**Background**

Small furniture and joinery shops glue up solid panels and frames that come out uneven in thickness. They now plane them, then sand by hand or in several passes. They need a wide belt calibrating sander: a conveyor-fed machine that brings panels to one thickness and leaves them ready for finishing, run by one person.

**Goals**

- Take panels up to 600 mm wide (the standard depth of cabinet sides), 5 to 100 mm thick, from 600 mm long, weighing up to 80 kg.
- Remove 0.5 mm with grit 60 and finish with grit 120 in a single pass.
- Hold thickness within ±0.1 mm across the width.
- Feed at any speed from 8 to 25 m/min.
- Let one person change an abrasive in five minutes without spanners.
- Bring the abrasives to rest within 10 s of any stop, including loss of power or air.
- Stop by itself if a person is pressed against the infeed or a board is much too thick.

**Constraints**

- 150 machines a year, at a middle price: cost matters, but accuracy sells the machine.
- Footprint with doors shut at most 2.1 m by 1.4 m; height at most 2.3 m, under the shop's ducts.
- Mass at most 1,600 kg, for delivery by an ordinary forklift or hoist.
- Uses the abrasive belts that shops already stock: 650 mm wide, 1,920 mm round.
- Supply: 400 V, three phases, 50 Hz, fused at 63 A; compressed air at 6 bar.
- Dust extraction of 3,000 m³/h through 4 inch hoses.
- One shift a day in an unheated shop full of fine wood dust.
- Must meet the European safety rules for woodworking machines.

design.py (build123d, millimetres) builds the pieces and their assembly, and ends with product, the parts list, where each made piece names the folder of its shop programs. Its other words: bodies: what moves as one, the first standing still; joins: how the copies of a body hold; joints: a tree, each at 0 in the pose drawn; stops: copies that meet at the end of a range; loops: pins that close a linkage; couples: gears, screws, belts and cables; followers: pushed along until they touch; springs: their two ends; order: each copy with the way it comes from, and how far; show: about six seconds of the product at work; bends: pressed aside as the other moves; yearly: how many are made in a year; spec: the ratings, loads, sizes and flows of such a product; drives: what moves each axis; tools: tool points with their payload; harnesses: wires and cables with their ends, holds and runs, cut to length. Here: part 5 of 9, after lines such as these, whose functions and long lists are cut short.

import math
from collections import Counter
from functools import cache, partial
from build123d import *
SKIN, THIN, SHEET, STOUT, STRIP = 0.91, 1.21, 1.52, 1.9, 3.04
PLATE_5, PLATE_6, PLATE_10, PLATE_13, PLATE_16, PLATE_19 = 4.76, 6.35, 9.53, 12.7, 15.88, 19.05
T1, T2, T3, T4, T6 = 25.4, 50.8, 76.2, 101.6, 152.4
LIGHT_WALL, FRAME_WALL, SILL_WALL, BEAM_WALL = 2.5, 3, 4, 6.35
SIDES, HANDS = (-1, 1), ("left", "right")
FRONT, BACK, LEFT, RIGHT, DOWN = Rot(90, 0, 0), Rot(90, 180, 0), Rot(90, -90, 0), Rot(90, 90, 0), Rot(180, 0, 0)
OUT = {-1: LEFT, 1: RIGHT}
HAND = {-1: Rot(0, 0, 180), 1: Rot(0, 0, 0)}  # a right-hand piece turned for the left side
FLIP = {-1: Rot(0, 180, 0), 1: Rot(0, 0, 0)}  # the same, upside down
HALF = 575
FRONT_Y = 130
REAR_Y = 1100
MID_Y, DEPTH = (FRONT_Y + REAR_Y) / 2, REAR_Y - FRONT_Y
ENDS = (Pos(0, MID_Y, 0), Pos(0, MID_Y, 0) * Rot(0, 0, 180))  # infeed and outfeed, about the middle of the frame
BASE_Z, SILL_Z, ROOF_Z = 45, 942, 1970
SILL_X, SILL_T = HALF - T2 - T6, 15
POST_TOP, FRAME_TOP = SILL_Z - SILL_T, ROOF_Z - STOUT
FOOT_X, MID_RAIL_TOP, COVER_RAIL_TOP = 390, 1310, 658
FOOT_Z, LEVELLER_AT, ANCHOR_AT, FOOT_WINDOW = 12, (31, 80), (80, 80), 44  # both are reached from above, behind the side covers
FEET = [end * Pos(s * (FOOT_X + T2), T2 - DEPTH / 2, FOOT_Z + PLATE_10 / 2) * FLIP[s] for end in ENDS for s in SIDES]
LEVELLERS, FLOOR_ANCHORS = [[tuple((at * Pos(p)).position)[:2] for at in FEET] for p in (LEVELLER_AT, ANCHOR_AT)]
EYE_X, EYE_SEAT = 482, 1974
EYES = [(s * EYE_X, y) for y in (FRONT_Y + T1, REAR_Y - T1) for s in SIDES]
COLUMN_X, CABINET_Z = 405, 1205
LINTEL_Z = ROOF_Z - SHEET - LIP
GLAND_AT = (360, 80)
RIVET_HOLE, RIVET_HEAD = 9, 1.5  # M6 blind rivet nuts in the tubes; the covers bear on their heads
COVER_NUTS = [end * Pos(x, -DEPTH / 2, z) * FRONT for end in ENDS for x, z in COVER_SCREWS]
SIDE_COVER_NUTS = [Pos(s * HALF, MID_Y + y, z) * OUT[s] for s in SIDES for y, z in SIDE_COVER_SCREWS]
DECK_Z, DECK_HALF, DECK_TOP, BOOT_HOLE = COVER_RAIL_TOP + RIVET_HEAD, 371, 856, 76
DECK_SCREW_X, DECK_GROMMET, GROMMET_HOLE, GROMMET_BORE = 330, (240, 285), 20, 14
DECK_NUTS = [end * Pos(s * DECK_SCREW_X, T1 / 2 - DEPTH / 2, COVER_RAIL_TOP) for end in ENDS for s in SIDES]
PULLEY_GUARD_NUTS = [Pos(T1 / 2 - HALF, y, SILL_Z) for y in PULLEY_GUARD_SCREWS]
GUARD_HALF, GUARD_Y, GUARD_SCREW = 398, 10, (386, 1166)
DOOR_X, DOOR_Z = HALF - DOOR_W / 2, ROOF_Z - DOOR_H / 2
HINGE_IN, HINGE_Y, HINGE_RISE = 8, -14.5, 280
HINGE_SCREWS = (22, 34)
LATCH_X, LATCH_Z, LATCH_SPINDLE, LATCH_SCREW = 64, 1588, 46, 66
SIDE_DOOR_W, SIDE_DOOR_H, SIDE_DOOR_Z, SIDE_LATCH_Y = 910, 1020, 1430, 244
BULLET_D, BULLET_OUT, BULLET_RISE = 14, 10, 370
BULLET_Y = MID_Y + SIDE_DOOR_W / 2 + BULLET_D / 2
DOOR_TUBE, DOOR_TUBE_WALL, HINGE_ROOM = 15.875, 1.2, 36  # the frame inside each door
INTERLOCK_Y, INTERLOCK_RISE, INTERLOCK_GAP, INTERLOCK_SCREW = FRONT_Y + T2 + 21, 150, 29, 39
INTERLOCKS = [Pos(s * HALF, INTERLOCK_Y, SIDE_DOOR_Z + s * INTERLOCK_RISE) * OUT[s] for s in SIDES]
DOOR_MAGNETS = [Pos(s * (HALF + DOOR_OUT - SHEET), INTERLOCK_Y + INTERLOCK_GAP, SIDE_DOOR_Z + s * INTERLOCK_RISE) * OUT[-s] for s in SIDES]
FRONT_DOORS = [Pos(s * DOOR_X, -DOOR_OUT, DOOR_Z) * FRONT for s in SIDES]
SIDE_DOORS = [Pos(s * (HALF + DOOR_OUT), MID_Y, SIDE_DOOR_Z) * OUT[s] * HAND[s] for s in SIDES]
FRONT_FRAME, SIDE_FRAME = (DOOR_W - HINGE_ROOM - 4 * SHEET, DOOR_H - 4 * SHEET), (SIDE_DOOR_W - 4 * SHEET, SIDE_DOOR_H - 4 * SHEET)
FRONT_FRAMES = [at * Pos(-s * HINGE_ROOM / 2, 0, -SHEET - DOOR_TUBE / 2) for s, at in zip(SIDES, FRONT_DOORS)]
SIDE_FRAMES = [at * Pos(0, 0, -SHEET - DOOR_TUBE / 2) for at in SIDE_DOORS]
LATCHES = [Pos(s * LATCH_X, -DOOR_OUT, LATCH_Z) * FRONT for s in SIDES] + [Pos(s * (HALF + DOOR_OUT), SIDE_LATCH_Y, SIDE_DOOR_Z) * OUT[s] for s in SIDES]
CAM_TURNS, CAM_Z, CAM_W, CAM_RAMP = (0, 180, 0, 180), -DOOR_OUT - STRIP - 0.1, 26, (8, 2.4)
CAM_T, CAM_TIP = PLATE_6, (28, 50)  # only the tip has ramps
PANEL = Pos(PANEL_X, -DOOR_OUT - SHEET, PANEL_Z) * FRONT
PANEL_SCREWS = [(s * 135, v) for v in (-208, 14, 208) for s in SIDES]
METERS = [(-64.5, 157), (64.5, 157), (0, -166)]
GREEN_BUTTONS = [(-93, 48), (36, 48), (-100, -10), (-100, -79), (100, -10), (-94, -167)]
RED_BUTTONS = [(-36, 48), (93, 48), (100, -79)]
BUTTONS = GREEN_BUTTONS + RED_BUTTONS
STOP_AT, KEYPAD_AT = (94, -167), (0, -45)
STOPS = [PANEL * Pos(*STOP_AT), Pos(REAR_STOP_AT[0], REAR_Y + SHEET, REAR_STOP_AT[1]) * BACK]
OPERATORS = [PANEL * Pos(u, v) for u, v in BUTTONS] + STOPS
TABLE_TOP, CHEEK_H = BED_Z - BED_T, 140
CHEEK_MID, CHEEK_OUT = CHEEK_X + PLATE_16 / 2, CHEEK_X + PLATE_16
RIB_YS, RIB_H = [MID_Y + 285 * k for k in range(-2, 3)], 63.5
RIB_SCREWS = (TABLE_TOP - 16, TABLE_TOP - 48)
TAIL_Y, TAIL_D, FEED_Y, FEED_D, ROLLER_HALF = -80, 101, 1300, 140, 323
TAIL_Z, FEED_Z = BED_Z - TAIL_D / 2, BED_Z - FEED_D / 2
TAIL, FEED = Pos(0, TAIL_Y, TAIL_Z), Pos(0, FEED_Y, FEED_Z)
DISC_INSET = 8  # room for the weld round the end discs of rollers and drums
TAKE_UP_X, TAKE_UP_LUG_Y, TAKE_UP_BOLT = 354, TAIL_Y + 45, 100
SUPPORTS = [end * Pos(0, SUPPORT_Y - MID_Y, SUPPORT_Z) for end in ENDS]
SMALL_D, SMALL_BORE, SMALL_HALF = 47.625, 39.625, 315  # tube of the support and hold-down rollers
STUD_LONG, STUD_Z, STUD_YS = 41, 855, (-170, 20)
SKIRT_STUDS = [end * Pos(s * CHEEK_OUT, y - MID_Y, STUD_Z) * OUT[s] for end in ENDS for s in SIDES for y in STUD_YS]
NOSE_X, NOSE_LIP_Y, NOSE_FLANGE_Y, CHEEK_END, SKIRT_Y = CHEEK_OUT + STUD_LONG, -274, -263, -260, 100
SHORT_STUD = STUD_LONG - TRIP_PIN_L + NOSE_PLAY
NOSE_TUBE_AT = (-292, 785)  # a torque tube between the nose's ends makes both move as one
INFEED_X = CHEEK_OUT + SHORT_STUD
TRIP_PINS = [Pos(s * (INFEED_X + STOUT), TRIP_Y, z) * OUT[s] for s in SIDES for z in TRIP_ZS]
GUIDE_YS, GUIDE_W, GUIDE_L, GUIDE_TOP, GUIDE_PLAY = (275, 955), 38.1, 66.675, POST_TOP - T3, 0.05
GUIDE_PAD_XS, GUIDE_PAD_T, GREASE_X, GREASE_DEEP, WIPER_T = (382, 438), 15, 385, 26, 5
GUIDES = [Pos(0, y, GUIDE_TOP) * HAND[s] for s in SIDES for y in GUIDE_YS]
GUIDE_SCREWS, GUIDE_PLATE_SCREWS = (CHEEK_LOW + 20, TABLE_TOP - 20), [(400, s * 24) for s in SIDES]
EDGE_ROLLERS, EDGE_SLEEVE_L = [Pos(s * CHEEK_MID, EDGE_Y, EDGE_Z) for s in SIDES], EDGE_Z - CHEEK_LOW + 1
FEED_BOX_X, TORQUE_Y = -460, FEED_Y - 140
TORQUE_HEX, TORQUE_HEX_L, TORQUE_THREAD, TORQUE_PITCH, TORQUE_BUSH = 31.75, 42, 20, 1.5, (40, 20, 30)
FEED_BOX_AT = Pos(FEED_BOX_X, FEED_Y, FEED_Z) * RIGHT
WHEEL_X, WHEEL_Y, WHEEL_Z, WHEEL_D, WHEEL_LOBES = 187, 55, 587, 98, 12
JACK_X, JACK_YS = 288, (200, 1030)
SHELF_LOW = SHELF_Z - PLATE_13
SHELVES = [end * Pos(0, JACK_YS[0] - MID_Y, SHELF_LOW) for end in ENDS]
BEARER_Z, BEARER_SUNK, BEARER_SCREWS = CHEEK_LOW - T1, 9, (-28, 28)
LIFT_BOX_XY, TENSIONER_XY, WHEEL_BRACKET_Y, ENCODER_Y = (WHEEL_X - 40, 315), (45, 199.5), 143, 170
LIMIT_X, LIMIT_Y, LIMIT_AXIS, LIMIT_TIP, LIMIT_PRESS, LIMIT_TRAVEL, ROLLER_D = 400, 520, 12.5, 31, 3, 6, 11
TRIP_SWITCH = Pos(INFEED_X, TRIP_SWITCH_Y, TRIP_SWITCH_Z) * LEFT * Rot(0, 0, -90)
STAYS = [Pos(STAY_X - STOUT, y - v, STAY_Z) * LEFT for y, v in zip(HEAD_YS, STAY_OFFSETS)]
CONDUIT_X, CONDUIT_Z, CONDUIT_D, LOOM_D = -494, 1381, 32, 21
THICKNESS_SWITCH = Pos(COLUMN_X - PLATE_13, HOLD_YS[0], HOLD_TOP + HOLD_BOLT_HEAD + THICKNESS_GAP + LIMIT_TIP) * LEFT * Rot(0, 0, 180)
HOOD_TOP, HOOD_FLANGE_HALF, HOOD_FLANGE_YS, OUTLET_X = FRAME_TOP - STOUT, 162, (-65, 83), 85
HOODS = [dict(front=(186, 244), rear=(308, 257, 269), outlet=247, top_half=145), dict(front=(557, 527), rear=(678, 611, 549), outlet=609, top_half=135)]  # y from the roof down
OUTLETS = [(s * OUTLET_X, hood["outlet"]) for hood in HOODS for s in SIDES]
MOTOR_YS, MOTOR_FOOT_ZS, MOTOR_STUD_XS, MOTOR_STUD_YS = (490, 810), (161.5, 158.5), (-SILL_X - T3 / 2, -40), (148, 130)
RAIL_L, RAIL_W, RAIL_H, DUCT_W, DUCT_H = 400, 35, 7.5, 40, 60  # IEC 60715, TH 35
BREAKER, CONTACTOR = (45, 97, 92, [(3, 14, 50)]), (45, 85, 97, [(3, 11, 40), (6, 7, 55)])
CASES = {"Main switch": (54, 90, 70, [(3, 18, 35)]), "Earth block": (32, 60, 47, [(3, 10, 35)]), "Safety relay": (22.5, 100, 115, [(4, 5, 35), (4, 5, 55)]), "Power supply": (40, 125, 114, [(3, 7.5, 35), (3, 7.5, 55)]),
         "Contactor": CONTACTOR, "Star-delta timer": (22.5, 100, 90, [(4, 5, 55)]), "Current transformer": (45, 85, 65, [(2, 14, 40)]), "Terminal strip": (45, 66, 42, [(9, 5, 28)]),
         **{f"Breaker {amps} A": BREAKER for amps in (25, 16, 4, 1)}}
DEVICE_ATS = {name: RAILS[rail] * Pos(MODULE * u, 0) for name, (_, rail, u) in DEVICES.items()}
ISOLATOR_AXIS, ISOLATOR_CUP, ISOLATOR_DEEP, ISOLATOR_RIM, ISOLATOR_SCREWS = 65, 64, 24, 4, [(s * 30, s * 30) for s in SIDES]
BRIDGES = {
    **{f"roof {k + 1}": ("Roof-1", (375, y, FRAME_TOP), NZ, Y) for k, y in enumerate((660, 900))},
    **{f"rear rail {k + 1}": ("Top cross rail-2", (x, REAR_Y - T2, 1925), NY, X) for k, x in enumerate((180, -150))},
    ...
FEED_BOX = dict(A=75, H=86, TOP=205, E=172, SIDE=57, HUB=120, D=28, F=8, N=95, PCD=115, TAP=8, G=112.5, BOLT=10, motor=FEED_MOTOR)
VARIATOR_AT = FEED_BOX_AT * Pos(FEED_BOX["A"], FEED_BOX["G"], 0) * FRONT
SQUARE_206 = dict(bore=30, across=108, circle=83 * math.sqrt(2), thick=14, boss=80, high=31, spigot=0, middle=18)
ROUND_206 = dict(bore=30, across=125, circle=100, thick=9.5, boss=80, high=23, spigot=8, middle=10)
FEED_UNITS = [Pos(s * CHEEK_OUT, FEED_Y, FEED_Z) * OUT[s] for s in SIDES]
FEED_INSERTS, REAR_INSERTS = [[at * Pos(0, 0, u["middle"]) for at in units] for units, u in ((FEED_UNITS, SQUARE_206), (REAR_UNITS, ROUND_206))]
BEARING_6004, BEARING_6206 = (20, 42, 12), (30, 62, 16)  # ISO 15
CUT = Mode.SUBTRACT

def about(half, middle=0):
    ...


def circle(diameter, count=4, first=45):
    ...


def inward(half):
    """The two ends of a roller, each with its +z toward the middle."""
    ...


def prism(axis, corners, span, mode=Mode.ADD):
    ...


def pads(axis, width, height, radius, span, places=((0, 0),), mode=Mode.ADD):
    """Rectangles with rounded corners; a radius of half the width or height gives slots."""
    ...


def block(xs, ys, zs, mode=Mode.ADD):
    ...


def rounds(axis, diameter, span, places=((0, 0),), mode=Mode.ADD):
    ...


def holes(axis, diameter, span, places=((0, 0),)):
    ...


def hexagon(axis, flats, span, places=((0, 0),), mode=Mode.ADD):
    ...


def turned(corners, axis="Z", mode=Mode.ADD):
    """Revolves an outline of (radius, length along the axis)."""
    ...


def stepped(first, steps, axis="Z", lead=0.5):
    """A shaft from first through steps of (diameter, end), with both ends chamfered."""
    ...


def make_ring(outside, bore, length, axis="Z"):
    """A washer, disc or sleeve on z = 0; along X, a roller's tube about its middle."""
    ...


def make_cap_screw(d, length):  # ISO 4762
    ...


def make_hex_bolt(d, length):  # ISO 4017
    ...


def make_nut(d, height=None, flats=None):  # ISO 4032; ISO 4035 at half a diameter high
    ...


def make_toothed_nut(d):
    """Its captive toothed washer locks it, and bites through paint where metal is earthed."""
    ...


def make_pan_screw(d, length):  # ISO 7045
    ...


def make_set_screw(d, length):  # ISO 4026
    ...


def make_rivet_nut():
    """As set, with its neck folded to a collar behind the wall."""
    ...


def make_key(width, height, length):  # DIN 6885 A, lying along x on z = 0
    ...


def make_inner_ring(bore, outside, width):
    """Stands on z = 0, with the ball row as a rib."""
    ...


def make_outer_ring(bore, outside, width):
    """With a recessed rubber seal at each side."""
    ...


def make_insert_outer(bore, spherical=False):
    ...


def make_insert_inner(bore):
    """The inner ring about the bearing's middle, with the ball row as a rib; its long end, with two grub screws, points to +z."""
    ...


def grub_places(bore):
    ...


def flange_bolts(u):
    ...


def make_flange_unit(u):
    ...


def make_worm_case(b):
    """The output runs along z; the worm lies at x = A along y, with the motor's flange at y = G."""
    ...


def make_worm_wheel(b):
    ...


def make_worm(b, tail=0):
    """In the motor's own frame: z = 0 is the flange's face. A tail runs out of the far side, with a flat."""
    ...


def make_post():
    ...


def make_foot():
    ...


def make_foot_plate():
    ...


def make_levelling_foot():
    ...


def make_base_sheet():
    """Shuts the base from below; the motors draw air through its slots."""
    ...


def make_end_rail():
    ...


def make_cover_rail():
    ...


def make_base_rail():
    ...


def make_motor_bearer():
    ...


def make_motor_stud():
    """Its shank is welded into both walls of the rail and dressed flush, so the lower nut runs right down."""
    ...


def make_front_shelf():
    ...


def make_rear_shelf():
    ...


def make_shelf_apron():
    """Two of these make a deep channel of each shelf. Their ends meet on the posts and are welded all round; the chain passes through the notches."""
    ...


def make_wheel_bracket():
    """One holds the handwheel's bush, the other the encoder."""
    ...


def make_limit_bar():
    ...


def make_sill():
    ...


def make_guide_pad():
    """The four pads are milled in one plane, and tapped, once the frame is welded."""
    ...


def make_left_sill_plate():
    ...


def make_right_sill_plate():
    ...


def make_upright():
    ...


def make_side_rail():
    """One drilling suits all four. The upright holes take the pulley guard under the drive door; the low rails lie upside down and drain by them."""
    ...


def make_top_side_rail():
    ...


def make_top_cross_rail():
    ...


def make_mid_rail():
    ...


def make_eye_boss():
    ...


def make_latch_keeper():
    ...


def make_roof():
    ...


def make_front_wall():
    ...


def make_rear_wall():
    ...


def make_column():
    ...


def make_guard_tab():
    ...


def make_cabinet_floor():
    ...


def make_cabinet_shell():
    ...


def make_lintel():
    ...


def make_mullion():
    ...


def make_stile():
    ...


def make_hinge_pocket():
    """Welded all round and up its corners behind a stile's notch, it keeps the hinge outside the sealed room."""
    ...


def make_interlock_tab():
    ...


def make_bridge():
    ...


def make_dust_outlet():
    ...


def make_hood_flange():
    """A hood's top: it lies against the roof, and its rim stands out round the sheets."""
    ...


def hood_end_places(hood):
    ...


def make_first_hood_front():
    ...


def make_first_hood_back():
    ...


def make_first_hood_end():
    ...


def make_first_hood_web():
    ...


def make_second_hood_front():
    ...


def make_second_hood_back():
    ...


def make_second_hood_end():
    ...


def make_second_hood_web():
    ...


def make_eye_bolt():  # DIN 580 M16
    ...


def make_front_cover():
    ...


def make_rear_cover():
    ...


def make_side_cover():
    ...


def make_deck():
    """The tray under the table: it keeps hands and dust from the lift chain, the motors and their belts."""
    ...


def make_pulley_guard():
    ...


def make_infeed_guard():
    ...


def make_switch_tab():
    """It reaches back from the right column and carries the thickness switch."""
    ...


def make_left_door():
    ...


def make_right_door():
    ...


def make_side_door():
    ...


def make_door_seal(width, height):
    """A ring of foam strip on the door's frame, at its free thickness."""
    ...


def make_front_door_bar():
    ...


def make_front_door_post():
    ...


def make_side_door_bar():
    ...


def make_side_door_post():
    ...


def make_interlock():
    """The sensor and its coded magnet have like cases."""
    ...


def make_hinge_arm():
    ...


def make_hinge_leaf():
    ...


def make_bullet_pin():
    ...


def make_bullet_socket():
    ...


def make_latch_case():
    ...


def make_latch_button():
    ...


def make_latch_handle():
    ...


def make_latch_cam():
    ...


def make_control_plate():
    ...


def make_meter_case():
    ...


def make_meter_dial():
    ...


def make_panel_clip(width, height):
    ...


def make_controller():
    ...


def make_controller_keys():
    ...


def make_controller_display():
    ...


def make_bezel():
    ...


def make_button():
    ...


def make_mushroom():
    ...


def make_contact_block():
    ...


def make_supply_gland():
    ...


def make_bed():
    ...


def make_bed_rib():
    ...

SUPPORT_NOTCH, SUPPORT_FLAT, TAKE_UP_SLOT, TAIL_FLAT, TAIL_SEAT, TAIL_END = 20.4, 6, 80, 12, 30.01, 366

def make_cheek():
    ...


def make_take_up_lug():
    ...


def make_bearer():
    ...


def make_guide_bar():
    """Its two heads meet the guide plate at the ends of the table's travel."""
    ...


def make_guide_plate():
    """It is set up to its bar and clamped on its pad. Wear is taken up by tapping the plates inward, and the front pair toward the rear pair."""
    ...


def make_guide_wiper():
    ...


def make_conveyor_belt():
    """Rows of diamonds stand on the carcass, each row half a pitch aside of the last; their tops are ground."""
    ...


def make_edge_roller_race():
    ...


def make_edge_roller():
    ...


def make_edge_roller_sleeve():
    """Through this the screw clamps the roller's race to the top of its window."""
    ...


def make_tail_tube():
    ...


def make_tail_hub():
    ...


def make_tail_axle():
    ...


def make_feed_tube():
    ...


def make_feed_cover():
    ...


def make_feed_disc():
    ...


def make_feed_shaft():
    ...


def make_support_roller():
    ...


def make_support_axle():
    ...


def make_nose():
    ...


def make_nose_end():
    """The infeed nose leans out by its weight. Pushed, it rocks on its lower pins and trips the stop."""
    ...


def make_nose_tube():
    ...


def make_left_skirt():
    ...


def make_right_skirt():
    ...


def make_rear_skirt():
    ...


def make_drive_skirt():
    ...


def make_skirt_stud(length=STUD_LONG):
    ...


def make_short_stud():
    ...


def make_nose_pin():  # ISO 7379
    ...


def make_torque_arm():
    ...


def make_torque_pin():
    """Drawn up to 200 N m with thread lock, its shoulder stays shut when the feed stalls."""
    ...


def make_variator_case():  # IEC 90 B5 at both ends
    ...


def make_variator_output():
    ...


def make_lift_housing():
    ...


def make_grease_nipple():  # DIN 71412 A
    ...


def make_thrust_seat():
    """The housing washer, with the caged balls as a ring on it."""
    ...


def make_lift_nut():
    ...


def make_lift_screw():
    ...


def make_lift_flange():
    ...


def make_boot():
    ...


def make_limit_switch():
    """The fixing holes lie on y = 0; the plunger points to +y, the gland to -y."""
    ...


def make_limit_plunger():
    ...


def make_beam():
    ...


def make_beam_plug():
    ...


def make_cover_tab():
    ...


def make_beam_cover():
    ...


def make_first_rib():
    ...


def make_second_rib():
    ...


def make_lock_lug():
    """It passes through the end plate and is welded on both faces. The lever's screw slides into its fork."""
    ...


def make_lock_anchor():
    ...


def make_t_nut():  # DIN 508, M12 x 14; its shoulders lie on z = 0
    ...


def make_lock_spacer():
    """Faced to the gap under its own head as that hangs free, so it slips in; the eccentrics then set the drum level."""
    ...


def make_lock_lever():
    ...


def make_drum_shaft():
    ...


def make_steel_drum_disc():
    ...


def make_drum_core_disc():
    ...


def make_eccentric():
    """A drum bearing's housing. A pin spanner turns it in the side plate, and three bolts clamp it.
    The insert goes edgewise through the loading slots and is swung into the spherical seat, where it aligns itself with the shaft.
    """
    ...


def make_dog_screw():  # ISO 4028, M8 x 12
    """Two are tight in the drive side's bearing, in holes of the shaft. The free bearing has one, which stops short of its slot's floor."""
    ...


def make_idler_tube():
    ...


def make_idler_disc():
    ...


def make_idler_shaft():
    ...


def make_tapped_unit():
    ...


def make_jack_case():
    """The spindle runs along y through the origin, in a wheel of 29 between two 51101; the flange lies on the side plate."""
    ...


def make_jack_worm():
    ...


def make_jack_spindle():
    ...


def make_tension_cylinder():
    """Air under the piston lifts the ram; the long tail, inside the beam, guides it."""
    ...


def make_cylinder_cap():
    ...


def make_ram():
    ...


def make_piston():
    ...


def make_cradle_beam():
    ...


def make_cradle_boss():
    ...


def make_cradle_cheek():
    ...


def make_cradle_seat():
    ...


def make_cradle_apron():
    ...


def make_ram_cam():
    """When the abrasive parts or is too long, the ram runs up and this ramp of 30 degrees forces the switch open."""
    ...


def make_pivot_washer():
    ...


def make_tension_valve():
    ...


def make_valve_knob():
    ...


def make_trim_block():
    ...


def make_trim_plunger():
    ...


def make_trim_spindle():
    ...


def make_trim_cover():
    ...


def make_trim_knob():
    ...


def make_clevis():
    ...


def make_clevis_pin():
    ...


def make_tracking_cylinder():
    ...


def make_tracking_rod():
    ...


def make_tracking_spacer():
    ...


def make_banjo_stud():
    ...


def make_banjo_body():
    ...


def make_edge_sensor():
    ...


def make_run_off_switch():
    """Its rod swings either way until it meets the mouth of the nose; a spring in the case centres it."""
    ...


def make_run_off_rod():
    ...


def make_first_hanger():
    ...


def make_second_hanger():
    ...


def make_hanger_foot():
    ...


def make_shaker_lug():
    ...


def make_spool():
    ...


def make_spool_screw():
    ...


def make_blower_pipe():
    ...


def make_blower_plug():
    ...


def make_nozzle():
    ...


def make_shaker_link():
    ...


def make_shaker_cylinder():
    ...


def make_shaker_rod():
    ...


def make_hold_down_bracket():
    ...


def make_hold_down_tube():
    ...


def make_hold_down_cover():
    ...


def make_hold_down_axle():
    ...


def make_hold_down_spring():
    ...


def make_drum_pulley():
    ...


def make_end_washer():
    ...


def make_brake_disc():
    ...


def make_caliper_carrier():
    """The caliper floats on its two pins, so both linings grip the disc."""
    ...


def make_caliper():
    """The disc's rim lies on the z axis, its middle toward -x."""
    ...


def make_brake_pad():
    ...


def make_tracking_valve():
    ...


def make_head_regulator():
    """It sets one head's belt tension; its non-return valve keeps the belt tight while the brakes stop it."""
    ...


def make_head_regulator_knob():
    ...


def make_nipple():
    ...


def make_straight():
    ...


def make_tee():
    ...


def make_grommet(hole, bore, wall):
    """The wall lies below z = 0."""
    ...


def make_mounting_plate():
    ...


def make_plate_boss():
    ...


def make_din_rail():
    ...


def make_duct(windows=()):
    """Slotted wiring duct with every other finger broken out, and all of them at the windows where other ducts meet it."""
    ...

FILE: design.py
def make_duct_lid():
    side = DUCT_W / 2
    half = [(side - 1.25, 0), (side - 1.25, -2.05), (side - 1.9, -2.05), (side - 1.25, -4.5), (side, -4.5), (side, 1.3)]
    with BuildPart() as part:
        prism("X", half + [(-v, w) for v, w in half[::-1]], about(RAIL_L / 2))
    return part.part


def poles(ways, pitch):
    return [pitch * (k - (ways - 1) / 2) for k in range(ways)]

@cache
def make_rail_device(piece):
    """Switchgear that snaps on the rail, with spring terminals above and below."""
    width, height, depth, tiers = CASES[piece]
    front, shoulder, lip = RAIL_H + depth, max(tiers[-1][2] + 10, depth - 32), RAIL_W / 2
    half = [(lip + 0.05, RAIL_H), (lip + 0.05, RAIL_H - 1.05), (lip - 0.6, RAIL_H - 1.05), (lip + 0.5, 3.5), (lip + 1.6, 3.5), (lip + 1.6, 20), (lip + 3, 20), (lip + 3, 3.5),
            (height / 2, 3.5), (height / 2, shoulder), (22.5, shoulder), (22.5, front, 2)]
    with BuildPart() as part:
        prism("X", half + [(-v, *rest) for v, *rest in half[::-1]], about(width / 2))
        for tier, (ways, pitch, high) in enumerate(tiers):
            for s in SIDES[tier:]:
                pads("Y", pitch / 2, pitch / 2, 0, about(4, s * height / 2), [(u, high) for u in poles(ways, pitch)], CUT)
        holes("Z", pitch / 2, (shoulder - 3, shoulder), [(u, s * (height / 2 - 1 - pitch / 4)) for s in SIDES for u in poles(ways, pitch)])
        if piece == "Main switch":
            holes("X", 8.6, about(15, width / 2), [(0, ISOLATOR_AXIS)])  # takes the handle's shaft
        elif piece.startswith("Breaker"):
            rounds("Z", 30, (front, front + 3))
            pads("Z", 7, 34, 3.5, (front, front + 13))  # handle, with a hole for a padlock
            holes("X", 5, about(4), [(10, front + 8)])
        else:
            pads("Z", width - 8, 12, 1, (front - 1, front), mode=CUT)
    return part.part


def make_isolator_cup():
    with BuildPart() as part:
        pads("Z", 76, 76, 6, (0, ISOLATOR_RIM))
        rounds("Z", ISOLATOR_CUP, (-ISOLATOR_DEEP - 3, 0))
        rounds("Z", 28, (-ISOLATOR_DEEP - 14, 0))
        holes("Z", ISOLATOR_CUP - 6, (-ISOLATOR_DEEP, ISOLATOR_RIM))
        holes("Z", 12.2, (-ISOLATOR_DEEP - 14, 0))
        holes("Z", 18.2, about(2.1, -ISOLATOR_DEEP - 7))
        holes("Z", 4, (0, ISOLATOR_RIM), ISOLATOR_SCREWS)
    return part.part


def make_isolator_handle():
    """With its square shaft, which reaches into the side of the main switch."""
    tip = DEVICE_ATS["main switch"].position.X + CASES["Main switch"][0] / 2 - 14 - HALF
    with BuildPart() as part:
        stepped(-ISOLATOR_DEEP - 20, [(12, -ISOLATOR_DEEP - 9), (18, -ISOLATOR_DEEP - 5), (12, 0.2 - ISOLATOR_DEEP), (52, 5 - ISOLATOR_DEEP)])
        pads("Z", 12, 50, 6, (5 - ISOLATOR_DEEP, 12))
        holes("X", 8, about(6), [(14, 4)])  # for a padlock
        pads("Z", 6, 6, 0.5, (tip, -ISOLATOR_DEEP))
    return part.part


def make_conduit_seal():
    """It plugs the conduit round the cables, and its skirt, stretched over the conduit's end, lies on the cabinet's wall."""
    root, end = CONDUIT_D / 2 - 1.5, 6 - SHEET
    with BuildPart() as part:
        turned([(LOOM_D / 2, -6), (root - 1, -6), (root - 1, end), (root - 0.5, end), (root - 0.5, 0), (root + 5, 0), (root + 5, end + 3, 2), (LOOM_D / 2, end + 3)])
    return part.part


def comb(case, middles):
    """An insulated link whose prongs stand in the upper terminals of devices side by side."""
    (ways, pitch, high), top = case[3][0], case[1] / 2
    pads("Y", pitch / 2, pitch / 2 + 0.04, 0, (top - 4, top), [(middle + u, high) for middle in middles for u in poles(ways, pitch)])
    block((middles[0] - 1.4 * pitch, middles[-1] + 1.4 * pitch), (top, top + 10), about(0.7 * pitch, high))


def make_busbar():
    with BuildPart() as part:
        comb(BREAKER, poles(5, BREAKER[0]))
        block(about(22, 2 * BREAKER[0]), (BREAKER[1] / 2, BREAKER[1] / 2 + 12), (25, 60))  # feeder terminal
    return part.part


def make_star_link():
    with BuildPart() as part:
        comb(CONTACTOR, [0])
    return part.part


@cache
def make_gland(thread, bore):
    r = thread / 2
    with BuildPart() as part:
        turned([(0, -9), (r, -9), (r, 11), (r + 2, 11), (r + 2, r + 16, 3), (0, r + 16)])
        hexagon("Z", thread + 6, (0, 5))
        hexagon("Z", thread + 5, (11, r + 11))
        holes("Z", bore, (-9, r + 16))
    return part.part


def make_earth_stud():  # ISO 13918
    with BuildPart() as part:
        stepped(0, [(14, 4), (6, 16)])
    return part.part


def make_tie_mount():
    with BuildPart() as part:
        pads("Z", 28, 28, 2, (0, 2))
        block(about(4), about(7), (2, 6))
        block(about(4), about(3), (2, 4), CUT)
    return part.part


# ---------------------------------------------------------------- Assembly
if __name__ == "__main__":
    post = make_post()
    foot = make_foot()
    foot_plate = make_foot_plate()
    levelling_foot = make_levelling_foot()
    guide_pad = make_guide_pad()
    hinge_pocket = make_hinge_pocket()
    end_rail = make_end_rail()
    cover_rail = make_cover_rail()
    motor_stud = make_motor_stud()
    sill = make_sill()
    upright = make_upright()
    base_rail = make_base_rail()
    side_rail = make_side_rail()
    top_side_rail = make_top_side_rail()
    top_cross_rail = make_top_cross_rail()
    mid_rail = make_mid_rail()
    eye_boss = make_eye_boss()
    latch_keeper = make_latch_keeper()
    column = make_column()
    guard_tab = make_guard_tab()
    stile = make_stile()
    interlock_tab = make_interlock_tab()
    bridge = make_bridge()
    dust_outlet = make_dust_outlet()
    hood_flange = make_hood_flange()
    first_hood_end = make_first_hood_end()
    second_hood_end = make_second_hood_end()
    eye_bolt = make_eye_bolt()
    rivet_nut = make_rivet_nut()
    side_cover = make_side_cover()
    side_door = make_side_door()
    hinge_arm = make_hinge_arm()
    hinge_leaf = make_hinge_leaf()
    bullet_pin = make_bullet_pin()
    bullet_socket = make_bullet_socket()
    latch_case = make_latch_case()
    latch_button = make_latch_button()
    latch_handle = make_latch_handle()
    latch_cam = make_latch_cam()
    meter_case = make_meter_case()
    meter_dial = make_meter_dial()
    mushroom = make_mushroom()
    contact_block = make_contact_block()
    bed_rib = make_bed_rib()
    cheek = make_cheek()
    take_up_lug = make_take_up_lug()
    bearer = make_bearer()
    guide_bar = make_guide_bar()
    guide_plate = make_guide_plate()
    wheel_bracket = make_wheel_bracket()
    guide_wiper = make_guide_wiper()
    edge_roller = make_edge_roller()
    edge_roller_race = make_edge_roller_race()
    tail_hub = make_tail_hub()
    feed_disc = make_feed_disc()
    feed_bearing = make_flange_unit(SQUARE_206)
    support_axle = make_support_axle()
    nose = make_nose()
    nose_end = make_nose_end()
    nose_pin = make_nose_pin()
    short_stud = make_short_stud()
    skirt_stud = make_skirt_stud()
    lift_housing = make_lift_housing()
    grease_nipple = make_grease_nipple()
    thrust_seat = make_thrust_seat()
    lift_nut = make_lift_nut()
    lift_screw = make_lift_screw()
    lift_flange = make_lift_flange()
    boot = make_boot()
    limit_switch = make_limit_switch()
    limit_plunger = make_limit_plunger()
    shelf_apron = make_shelf_apron()
    ram_cam = make_ram_cam()
    t_nut = make_t_nut()
    dog_screw = make_dog_screw()
    beam = make_beam()
    beam_plug = make_beam_plug()
    cover_tab = make_cover_tab()
    beam_cover = make_beam_cover()
    first_rib = make_first_rib()
    second_rib = make_second_rib()
    lock_lug = make_lock_lug()
    lock_anchor = make_lock_anchor()
    lock_spacer = make_lock_spacer()
    lock_lever = make_lock_lever()
    drum_shaft = make_drum_shaft()
    steel_drum_disc = make_steel_drum_disc()
    drum_core_disc = make_drum_core_disc()
    eccentric = make_eccentric()
    idler_tube = make_idler_tube()
    idler_disc = make_idler_disc()
    idler_shaft = make_idler_shaft()
    tapped_unit = make_tapped_unit()
    rear_bearing = make_flange_unit(ROUND_206)
    jack_case = make_jack_case()
    jack_worm = make_jack_worm()
    jack_spindle = make_jack_spindle()
    tension_cylinder = make_tension_cylinder()
    cylinder_cap = make_cylinder_cap()
    ram = make_ram()
    piston = make_piston()
    cradle_beam = make_cradle_beam()
    cradle_boss = make_cradle_boss()
    cradle_cheek = make_cradle_cheek()
    cradle_seat = make_cradle_seat()
    cradle_apron = make_cradle_apron()
    pivot_washer = make_pivot_washer()
    tension_valve = make_tension_valve()
    valve_knob = make_valve_knob()
    trim_block = make_trim_block()
    trim_plunger = make_trim_plunger()
    trim_spindle = make_trim_spindle()
    trim_cover = make_trim_cover()
    trim_knob = make_trim_knob()
    clevis = make_clevis()
    clevis_pin = make_clevis_pin()
    tracking_cylinder = make_tracking_cylinder()
    tracking_rod = make_tracking_rod()
    tracking_spacer = make_tracking_spacer()
    banjo_stud = make_banjo_stud()
    banjo_body = make_banjo_body()
    edge_sensor = make_edge_sensor()
    run_off_switch = make_run_off_switch()
    run_off_rod = make_run_off_rod()
    first_hanger = make_first_hanger()
    second_hanger = make_second_hanger()
    hanger_foot = make_hanger_foot()
    shaker_lug = make_shaker_lug()
    spool = make_spool()
    spool_screw = make_spool_screw()
    blower_pipe = make_blower_pipe()
    blower_plug = make_blower_plug()
    nozzle = make_nozzle()
    shaker_link = make_shaker_link()
    shaker_cylinder = make_shaker_cylinder()
    shaker_rod = make_shaker_rod()
    hold_down_bracket = make_hold_down_bracket()
    hold_down_tube = make_hold_down_tube()
    hold_down_cover = make_hold_down_cover()
    hold_down_axle = make_hold_down_axle()
    hold_down_spring = make_hold_down_spring()
    drum_pulley = make_drum_pulley()
    end_washer = make_end_washer()
    brake_disc = make_brake_disc()
    caliper = make_caliper()
    caliper_carrier = make_caliper_carrier()
    brake_pad = make_brake_pad()
    nipple = make_nipple()
    tracking_valve = make_tracking_valve()
    straight = make_straight()
    head_regulator = make_head_regulator()
    head_regulator_knob = make_head_regulator_knob()
    tee = make_tee()
    mounting_plate = make_mounting_plate()
    cable_grommet = make_grommet(GROMMET_HOLE, GROMMET_BORE, BEAM_WALL)
    plate_boss = make_plate_boss()
    din_rail = make_din_rail()
    duct = make_duct()
    duct_lid = make_duct_lid()
    star_link = make_star_link()
    earth_stud = make_earth_stud()
    tie_mount = make_tie_mount()
    assembly = Compound(children=[
        *[Pos(s * (SILL_X + T3), y, (BASE_Z + POST_TOP) / 2) * post for y in (FRONT_Y + T2, REAR_Y - T2) for s in SIDES],  # Post
        *[Pos(s * (FOOT_X + T2), y, (FOOT_Z + PLATE_10 + BASE_Z) / 2) * foot for y in (FRONT_Y + T2, REAR_Y - T2) for s in SIDES],  # Foot
        *[at * foot_plate for at in FEET],  # Foot plate
        *[Pos(x, y, 0) * levelling_foot for x, y in LEVELLERS],  # Levelling foot
        *[Pos(x, y, FOOT_Z + PLATE_10) * make_nut(16) for x, y in LEVELLERS],  # Nut M16
        Pos(0, 0, BASE_Z) * make_base_sheet(),  # Base sheet-1
        *[end * Pos(0, T1 - DEPTH / 2, BASE_Z + T2) * end_rail for end in ENDS],  # End rail
        *[end * Pos(0, T1 / 2 - DEPTH / 2, COVER_RAIL_TOP - T1) * cover_rail for end in ENDS],  # Cover rail
        *[Pos(s * (SILL_X + T3 / 2), MID_Y, BASE_Z + T1) * base_rail for s in SIDES],  # Base rail
        Pos(MOTOR_STUD_XS[1], MID_Y, BASE_Z + T1) * make_motor_bearer(),  # Motor bearer-1
        *[Pos(x, y + s * half, BASE_Z + T2) * motor_stud for y, half in zip(MOTOR_YS, MOTOR_STUD_YS) for x in MOTOR_STUD_XS for s in SIDES],  # Motor stud
        Pos(0, JACK_YS[0], SHELF_LOW) * make_front_shelf(),  # Front shelf-1
        Pos(0, JACK_YS[1], SHELF_LOW) * make_rear_shelf(),  # Rear shelf-1
        *[at * HAND[s] * shelf_apron for at in SHELVES for s in SIDES],  # Shelf apron
        *[Pos(WHEEL_X, y, WHEEL_Z) * wheel_bracket for y in (WHEEL_BRACKET_Y, ENCODER_Y)],  # Wheel bracket
        Pos(LIMIT_X, LIMIT_Y, 0) * make_limit_bar(),  # Limit bar-1
        *[Pos(s * (SILL_X + T2), MID_Y, POST_TOP - T3 / 2) * HAND[s] * sill for s in SIDES],  # Sill
        *[at * guide_pad for at in GUIDES],  # Guide pad
        Pos(0, 0, SILL_Z) * make_left_sill_plate(),  # Left sill plate-1
        Pos(0, 0, SILL_Z) * make_right_sill_plate(),  # Right sill plate-1
        *[Pos(s * (HALF - T1), y, (BASE_Z + FRAME_TOP) / 2) * upright for y in (FRONT_Y + T1, REAR_Y - T1) for s in SIDES],  # Upright
        *[Pos(s * (HALF - T1 / 2), MID_Y, BASE_Z + T1) * HAND[s] * DOWN * side_rail for s in SIDES],  # Side rail
        *[Pos(s * (HALF - T1 / 2), MID_Y, SILL_Z - T1) * HAND[s] * side_rail for s in SIDES],  # Side rail
        *[Pos(s * (HALF - T1), MID_Y, FRAME_TOP - T1) * top_side_rail for s in SIDES],  # Top side rail
        *[end * Pos(0, T1 - DEPTH / 2, FRAME_TOP - T3 / 2) * top_cross_rail for end in ENDS],  # Top cross rail
        *[end * Pos(0, T1 - DEPTH / 2, MID_RAIL_TOP - T1) * mid_rail for end in ENDS],  # Mid rail
        *[Pos(x, y, EYE_SEAT) * eye_boss for x, y in EYES],  # Eye boss
        *[Pos(s * (HALF - STRIP / 2), FRONT_Y + T2 - 0.4, SIDE_DOOR_Z + LATCH_SPINDLE) * latch_keeper for s in SIDES],  # Latch keeper
        Pos(0, 0, FRAME_TOP) * make_roof(),  # Roof-1
        Pos(0, FRONT_Y, 0) * make_front_wall(),  # Front wall-1
        Pos(0, REAR_Y, 0) * make_rear_wall(),  # Rear wall-1
        *[Pos(s * (HALF + COLUMN_X) / 2, 0, BASE_Z) * column for s in SIDES],  # Column
        *[Pos(s * GUARD_SCREW[0], GUARD_Y + SHEET, GUARD_SCREW[1]) * FLIP[s] * guard_tab for s in SIDES],  # Guard tab
        Pos(0, 0, CABINET_Z) * make_cabinet_floor(),  # Cabinet floor-1
        Pos(0, 0, CABINET_Z) * make_cabinet_shell(),  # Cabinet shell-1
        Pos(0, 0, CABINET_Z) * make_mullion(),  # Mullion-1
        Pos(0, 0, LINTEL_Z) * make_lintel(),  # Lintel-1
        *[Pos(s * (HALF - SHEET), STRIP / 2, CABINET_Z) * HAND[s] * stile for s in SIDES],  # Stile
        *[Pos(s * (HALF - SHEET), STRIP, DOOR_Z + k * HINGE_RISE) * FLIP[s] * hinge_pocket for s in SIDES for k in SIDES],  # Hinge pocket
        *[Pos(s * (HALF - PLATE_6 / 2), INTERLOCK_Y, SIDE_DOOR_Z + s * INTERLOCK_RISE) * interlock_tab for s in SIDES],  # Interlock tab
        *[Plane(place, along, out).location * bridge for _, place, out, along in BRIDGES.values()],  # Bridge
        *[Pos(x, y, ROOF_Z) * dust_outlet for x, y in OUTLETS],  # Dust outlet
        *[Pos(0, hood["outlet"], HOOD_TOP) * hood_flange for hood in HOODS],  # Hood flange
        Pos(0, 0, 0) * make_first_hood_front(),  # First hood front-1
        Pos(0, 0, 0) * make_first_hood_back(),  # First hood back-1
        *[at * first_hood_end for at in hood_end_places(HOODS[0])],  # First hood end
        Pos(0, 0, 0) * make_first_hood_web(),  # First hood web-1
        Pos(0, 0, 0) * make_second_hood_front(),  # Second hood front-1
        Pos(0, 0, 0) * make_second_hood_back(),  # Second hood back-1
        *[at * second_hood_end for at in hood_end_places(HOODS[1])],  # Second hood end
        Pos(0, 0, 0) * make_second_hood_web(),  # Second hood web-1
        *[Pos(x, y, EYE_SEAT) * eye_bolt for x, y in EYES],  # Eye bolt
        *[at * rivet_nut for at in COVER_NUTS + SIDE_COVER_NUTS + DECK_NUTS + PULLEY_GUARD_NUTS],  # Rivet nut
        Pos(0, FRONT_Y - RIVET_HEAD, 0) * make_front_cover(),  # Front cover-1
        Pos(0, REAR_Y + RIVET_HEAD, 0) * HAND[-1] * make_rear_cover(),  # Rear cover-1
        *[at * Pos(0, 0, RIVET_HEAD + STOUT) * make_ring(12, 6.4, 1.6) for at in COVER_NUTS[:4]],  # Washer M6
        *[at * Pos(0, 0, RIVET_HEAD + STOUT + 1.6 * (k < 4)) * make_cap_screw(6, 16) for k, at in enumerate(COVER_NUTS)],  # Cap screw M6x16
        *[Pos(s * (HALF + RIVET_HEAD), MID_Y, 0) * HAND[s] * side_cover for s in SIDES],  # Side cover
        *[at * Pos(0, 0, RIVET_HEAD + SHEET) * make_cap_screw(6, 16) for at in SIDE_COVER_NUTS],  # Cap screw M6x16
        Pos(0, 0, DECK_Z) * make_deck(),  # Deck-1
        Pos(*DECK_GROMMET, DECK_Z + THIN) * make_grommet(GROMMET_HOLE, GROMMET_BORE, SHEET),  # Wall grommet
        Pos(0, 0, 0) * make_pulley_guard(),  # Pulley guard-1
        *[at * Pos(0, 0, RIVET_HEAD + THIN) * make_cap_screw(6, 16) for at in DECK_NUTS],  # Cap screw M6x16
        *[at * Pos(0, 0, RIVET_HEAD + STOUT) * make_cap_screw(6, 16) for at in PULLEY_GUARD_NUTS],  # Cap screw M6x16
        *[at * make_pan_screw(5, 10) for at in STAYS],  # Pan screw M5x10
        Pos(0, 0, 0) * make_infeed_guard(),  # Infeed guard-1
        THICKNESS_SWITCH * make_switch_tab(),  # Switch tab-1
        THICKNESS_SWITCH * limit_switch,  # Limit switch
        THICKNESS_SWITCH * Pos(0, 0, LIMIT_AXIS) * BACK * limit_plunger,  # Limit plunger
        *[THICKNESS_SWITCH * Pos(s * 10, 0, 30) * make_cap_screw(4, 40) for s in SIDES],  # Cap screw M4x40
        *[Pos(s * GUARD_SCREW[0], GUARD_Y, GUARD_SCREW[1]) * FRONT * make_ring(16, 8.4, 1.6) for s in SIDES],  # Washer M8
        *[Pos(s * GUARD_SCREW[0], GUARD_Y - 1.6, GUARD_SCREW[1]) * FRONT * make_cap_screw(8, 20) for s in SIDES],  # Cap screw M8x20
        FRONT_DOORS[0] * make_left_door(),  # Left door-1
        FRONT_DOORS[1] * make_right_door(),  # Right door-1
        *[at * side_door for at in SIDE_DOORS],  # Side door
        *[at * Pos(0, s * (FRONT_FRAME[1] - DOOR_TUBE) / 2) * make_front_door_bar() for at in FRONT_FRAMES for s in SIDES],  # Front door bar
        *[at * Pos(s * (FRONT_FRAME[0] - DOOR_TUBE) / 2, 0) * make_front_door_post() for at in FRONT_FRAMES for s in SIDES],  # Front door post
        *[at * Pos(0, s * (SIDE_FRAME[1] - DOOR_TUBE) / 2) * make_side_door_bar() for at in SIDE_FRAMES for s in SIDES],  # Side door bar
        *[at * Pos(s * (SIDE_FRAME[0] - DOOR_TUBE) / 2, 0) * make_side_door_post() for at in SIDE_FRAMES for s in SIDES],  # Side door post
        *[at * make_door_seal(*FRONT_FRAME) for at in FRONT_FRAMES],  # Front door seal
        *[at * make_door_seal(*SIDE_FRAME) for at in SIDE_FRAMES],  # Side door seal
        *[at * make_interlock() for at in INTERLOCKS],  # Door switch
        *[at * Pos(0, s * INTERLOCK_SCREW, 13) * make_pan_screw(4, 20) for at in INTERLOCKS for s in SIDES],  # Pan screw M4x20
        *[at * make_interlock() for at in DOOR_MAGNETS],  # Door magnet
        *[at * Pos(0, s * INTERLOCK_SCREW, -SHEET) * DOWN * make_pan_screw(4, 20) for at in DOOR_MAGNETS for s in SIDES],  # Pan screw M4x20
        *[at * Pos(0, s * INTERLOCK_SCREW, 13) * make_toothed_nut(4) for at in DOOR_MAGNETS for s in SIDES],  # Nut M4
        *[Pos(s * (HALF - HINGE_IN), HINGE_Y, DOOR_Z + k * HINGE_RISE) * FLIP[s] * hinge_arm for s in SIDES for k in SIDES],  # Hinge arm
        *[Pos(s * (HALF - HINGE_IN), HINGE_Y, DOOR_Z + k * HINGE_RISE) * FLIP[s] * hinge_leaf for s in SIDES for k in SIDES],  # Hinge leaf
        *[Pos(s * HALF, HINGE_Y + u, DOOR_Z + k * HINGE_RISE) * OUT[s] * make_pan_screw(5, 10) for s in SIDES for k in SIDES for u in HINGE_SCREWS],  # Pan screw M5x10
        *[Pos(s * (HALF + BULLET_OUT), BULLET_Y, SIDE_DOOR_Z + k * BULLET_RISE) * HAND[s] * bullet_pin for s in SIDES for k in SIDES],  # Bullet pin
        *[Pos(s * (HALF + BULLET_OUT), BULLET_Y, SIDE_DOOR_Z + k * BULLET_RISE) * bullet_socket for s in SIDES for k in SIDES],  # Bullet socket
        *[at * latch_case for at in LATCHES],  # Latch case
        *[at * latch_button for at in LATCHES],  # Latch button
        *[at * Pos(0, LATCH_SPINDLE, 0) * latch_handle for at in LATCHES],  # Latch handle
        *[at * Pos(0, s * LATCH_SCREW, -SHEET) * DOWN * make_pan_screw(4, 5) for at in LATCHES for s in SIDES],  # Pan screw M4x5
        *[at * Pos(0, LATCH_SPINDLE, CAM_Z) * Rot(0, 0, a) * latch_cam for at, a in zip(LATCHES, CAM_TURNS)],  # Latch cam
        *[at * Pos(0, LATCH_SPINDLE, CAM_Z - CAM_T) * DOWN * make_pan_screw(5, 10) for at in LATCHES],  # Pan screw M5x10
        PANEL * make_control_plate(),  # Control plate-1
        *[PANEL * Pos(u, v) * make_pan_screw(4, 10) for u, v in PANEL_SCREWS],  # Pan screw M4x10
        *[PANEL * Pos(u, v, -2 * SHEET) * DOWN * make_toothed_nut(4) for u, v in PANEL_SCREWS],  # Nut M4
        *[PANEL * Pos(u, v) * meter_case for u, v in METERS],  # Meter case
        *[PANEL * Pos(u, v) * meter_dial for u, v in METERS],  # Meter dial
        *[PANEL * Pos(u, v, -SHEET) * make_panel_clip(44.6, 44.6) for u, v in METERS],  # Meter clip
        PANEL * Pos(*KEYPAD_AT) * make_controller(),  # Controller-1
        PANEL * Pos(*KEYPAD_AT) * make_controller_keys(),  # Controller keys-1
        PANEL * Pos(*KEYPAD_AT) * make_controller_display(),  # Controller display-1
        PANEL * Pos(*KEYPAD_AT, -SHEET) * make_panel_clip(127.6, 99.6),  # Controller clip-1
        *[PANEL * Pos(u, v) * make_bezel() for u, v in BUTTONS],  # Button bezel
        *[PANEL * Pos(u, v) * make_button() for u, v in GREEN_BUTTONS],  # Green button
        *[PANEL * Pos(u, v) * make_button() for u, v in RED_BUTTONS],  # Red button
        *[at * make_bezel() for at in STOPS],  # Stop bezel
        *[at * mushroom for at in STOPS],  # Stop mushroom
        *[at * Pos(0, 0, -SHEET) * contact_block for at in OPERATORS],  # Contact block
        Pos(*GLAND_AT, ROOF_Z) * make_supply_gland(),  # Supply gland-1
        Pos(*GLAND_AT, ROOF_Z - SHEET) * DOWN * make_nut(32, 7, 41),  # Gland nut-1
        Pos(0, MID_Y, TABLE_TOP) * make_bed(),  # Bed-1
        *[Pos(0, y, TABLE_TOP) * bed_rib for y in RIB_YS],  # Bed rib
        *[Pos(s * CHEEK_MID, 0, 0) * cheek for s in SIDES],  # Cheek
        *[Pos(s * CHEEK_OUT, y, z) * OUT[s] * make_cap_screw(8, 30) for s in SIDES for y in RIB_YS for z in RIB_SCREWS],  # Cap screw M8x30

        *[Pos(s * TAKE_UP_X, TAKE_UP_LUG_Y, TAIL_Z) * take_up_lug for s in SIDES],  # Take-up lug
        *[Pos(s * TAKE_UP_X, TAKE_UP_LUG_Y - TAKE_UP_BOLT, TAIL_Z) * FRONT * make_hex_bolt(12, TAKE_UP_BOLT) for s in SIDES],  # Hex bolt M12x100
        *[Pos(s * TAKE_UP_X, TAIL_Y - TAIL_SEAT / 2, TAIL_Z) * FRONT * make_nut(12, 6) for s in SIDES],  # Thin nut M12
        *[Pos(0, y, BEARER_Z) * bearer for y in JACK_YS],  # Bearer
        *[Pos(s * CHEEK_MID, y + v, BEARER_Z + BEARER_SUNK) * DOWN * make_cap_screw(8, 30) for y in JACK_YS for s in SIDES for v in BEARER_SCREWS],  # Cap screw M8x30
        *[Pos(s * CHEEK_OUT, y, 0) * HAND[s] * guide_bar for s in SIDES for y in GUIDE_YS],  # Guide bar
        *[Pos(s * (CHEEK_OUT + 7), y, z) * OUT[s] * make_cap_screw(8, 20) for s in SIDES for y in GUIDE_YS for z in GUIDE_SCREWS],  # Cap screw M8x20
        *[at * guide_plate for at in GUIDES],  # Guide plate
        *[at * Pos(x, y, -GUIDE_L) * DOWN * make_hex_bolt(12, 65) for at in GUIDES for x, y in GUIDE_PLATE_SCREWS],  # Hex bolt M12x65
        *[at * guide_wiper for at in GUIDES],  # Guide wiper
        *[at * Pos(GREASE_X, 0, -GUIDE_L) * DOWN * grease_nipple for at in GUIDES],  # Grease nipple
        Pos(0, 0, 0) * make_conveyor_belt(),  # Conveyor belt-1
        *[at * edge_roller for at in EDGE_ROLLERS],  # Edge roller
        *[at * edge_roller_race for at in EDGE_ROLLERS],  # Edge roller race
        *[at * DOWN * make_edge_roller_sleeve() for at in EDGE_ROLLERS],  # Edge roller sleeve
        *[at * DOWN * Pos(0, 0, EDGE_SLEEVE_L) * make_cap_screw(8, 65) for at in EDGE_ROLLERS],  # Cap screw M8x65
        TAIL * make_tail_tube(),  # Tail tube-1
        *[TAIL * end * tail_hub for end in inward(ROLLER_HALF)],  # Tail hub
        TAIL * make_tail_axle(),  # Tail axle-1
        *[TAIL * end * make_inner_ring(*BEARING_6206) for end in inward(ROLLER_HALF)],  # Tail bearing inner
        *[TAIL * end * make_outer_ring(*BEARING_6206) for end in inward(ROLLER_HALF)],  # Tail bearing outer
        FEED * make_feed_tube(),  # Feed tube-1
        FEED * make_feed_cover(),  # Feed cover-1
        *[FEED * end * feed_disc for end in inward(ROLLER_HALF - DISC_INSET)],  # Feed disc
        FEED * make_feed_shaft(),  # Feed shaft-1
        *[at * feed_bearing for at in FEED_UNITS],  # Feed bearing
        *[at * make_insert_outer(30) for at in FEED_INSERTS],  # Insert bearing outer
        *[at * make_insert_inner(30) for at in FEED_INSERTS],  # Insert bearing inner
        *[at * grub * make_set_screw(6, 6) for at in FEED_INSERTS for grub in grub_places(30)],  # Grub screw M6x6
        *[at * bolt * make_cap_screw(10, 25) for at in FEED_UNITS for bolt in flange_bolts(SQUARE_206)],  # Cap screw M10x25
        *[at * make_support_roller() for at in SUPPORTS],  # Support roller
        *[at * support_axle for at in SUPPORTS],  # Support axle
        *[at * end * make_inner_ring(*BEARING_6004) for at in SUPPORTS for end in inward(SMALL_HALF)],  # Small bearing inner
        *[at * end * make_outer_ring(*BEARING_6004) for at in SUPPORTS for end in inward(SMALL_HALF)],  # Small bearing outer
        *[at * Pos(s * CHEEK_MID, 0, SUPPORT_FLAT) * make_cap_screw(8, 25) for at in SUPPORTS for s in SIDES],  # Cap screw M8x25
        *[end * Pos(0, -MID_Y, 0) * nose for end in ENDS],  # Nose
        *[Pos(s * (NOSE_X + STOUT / 2), 0, 0) * nose_end for s in SIDES],  # Nose end
        Pos(0, *NOSE_TUBE_AT) * make_nose_tube(),  # Nose tube-1
        Pos(-INFEED_X, 0, 0) * make_left_skirt(),  # Left skirt-1
        Pos(INFEED_X, 0, 0) * make_right_skirt(),  # Right skirt-1
        ENDS[1] * Pos(-NOSE_X, -MID_Y, 0) * make_rear_skirt(),  # Rear skirt-1
        ENDS[1] * Pos(NOSE_X, -MID_Y, 0) * make_drive_skirt(),  # Drive skirt-1
        *[at * short_stud for at in SKIRT_STUDS[:4]],  # Short stud
        *[at * skirt_stud for at in SKIRT_STUDS[4:]],  # Skirt stud
        *[at * Pos(0, 0, (SHORT_STUD, STUD_LONG)[k // 4] + STOUT) * make_hex_bolt(8, 16) for k, at in enumerate(SKIRT_STUDS)],  # Hex bolt M8x16
        *[at * DOWN * Pos(0, 0, STOUT) * make_nut(6, 5, 11) for at in TRIP_PINS],  # Weld nut
        *[at * nose_pin for at in TRIP_PINS],  # Nose pin
        TRIP_SWITCH * limit_switch,  # Limit switch
        TRIP_SWITCH * Pos(0, 0, LIMIT_AXIS) * BACK * limit_plunger,  # Limit plunger
        *[TRIP_SWITCH * Pos(s * 10, 0, -STOUT) * DOWN * make_cap_screw(4, 40) for s in SIDES],  # Cap screw M4x40
        *[TRIP_SWITCH * Pos(s * 10, 0, 30) * make_toothed_nut(4) for s in SIDES],  # Nut M4
        FEED_BOX_AT * make_worm_case(FEED_BOX),  # Feed box case-1
        FEED_BOX_AT * make_worm_wheel(FEED_BOX),  # Feed box wheel-1
        VARIATOR_AT * make_worm(FEED_BOX),  # Feed box worm-1
        FEED * Pos(FEED_BOX_X, 0, 10) * make_key(8, 7, 80),  # Feed key-1
        FEED_BOX_AT * Pos(0, 0, -FEED_BOX["HUB"] / 2) * DOWN * pivot_washer,  # Pivot washer
        FEED_BOX_AT * Pos(0, 0, -FEED_BOX["HUB"] / 2 - PLATE_5) * DOWN * make_hex_bolt(10, 25),  # Hex bolt M10x25
        FEED_BOX_AT * Pos(0, 0, FEED_BOX["SIDE"]) * make_torque_arm(),  # Torque arm-1
        *[FEED_BOX_AT * Pos(u, v, FEED_BOX["SIDE"] + PLATE_6) * make_cap_screw(8, 20) for u, v in circle(FEED_BOX["PCD"])],  # Cap screw M8x20
        FEED_BOX_AT * Pos(TORQUE_Y - FEED_Y, 0, FEED_BOX["SIDE"] + (PLATE_6 - TORQUE_BUSH[2]) / 2) * make_ring(*TORQUE_BUSH),  # Torque bush-1
        Pos(-CHEEK_OUT, TORQUE_Y, FEED_Z) * LEFT * make_torque_pin(),  # Torque pin-1
        VARIATOR_AT * make_variator_case(),  # Variator case-1
        VARIATOR_AT * make_variator_output(),  # Variator output-1
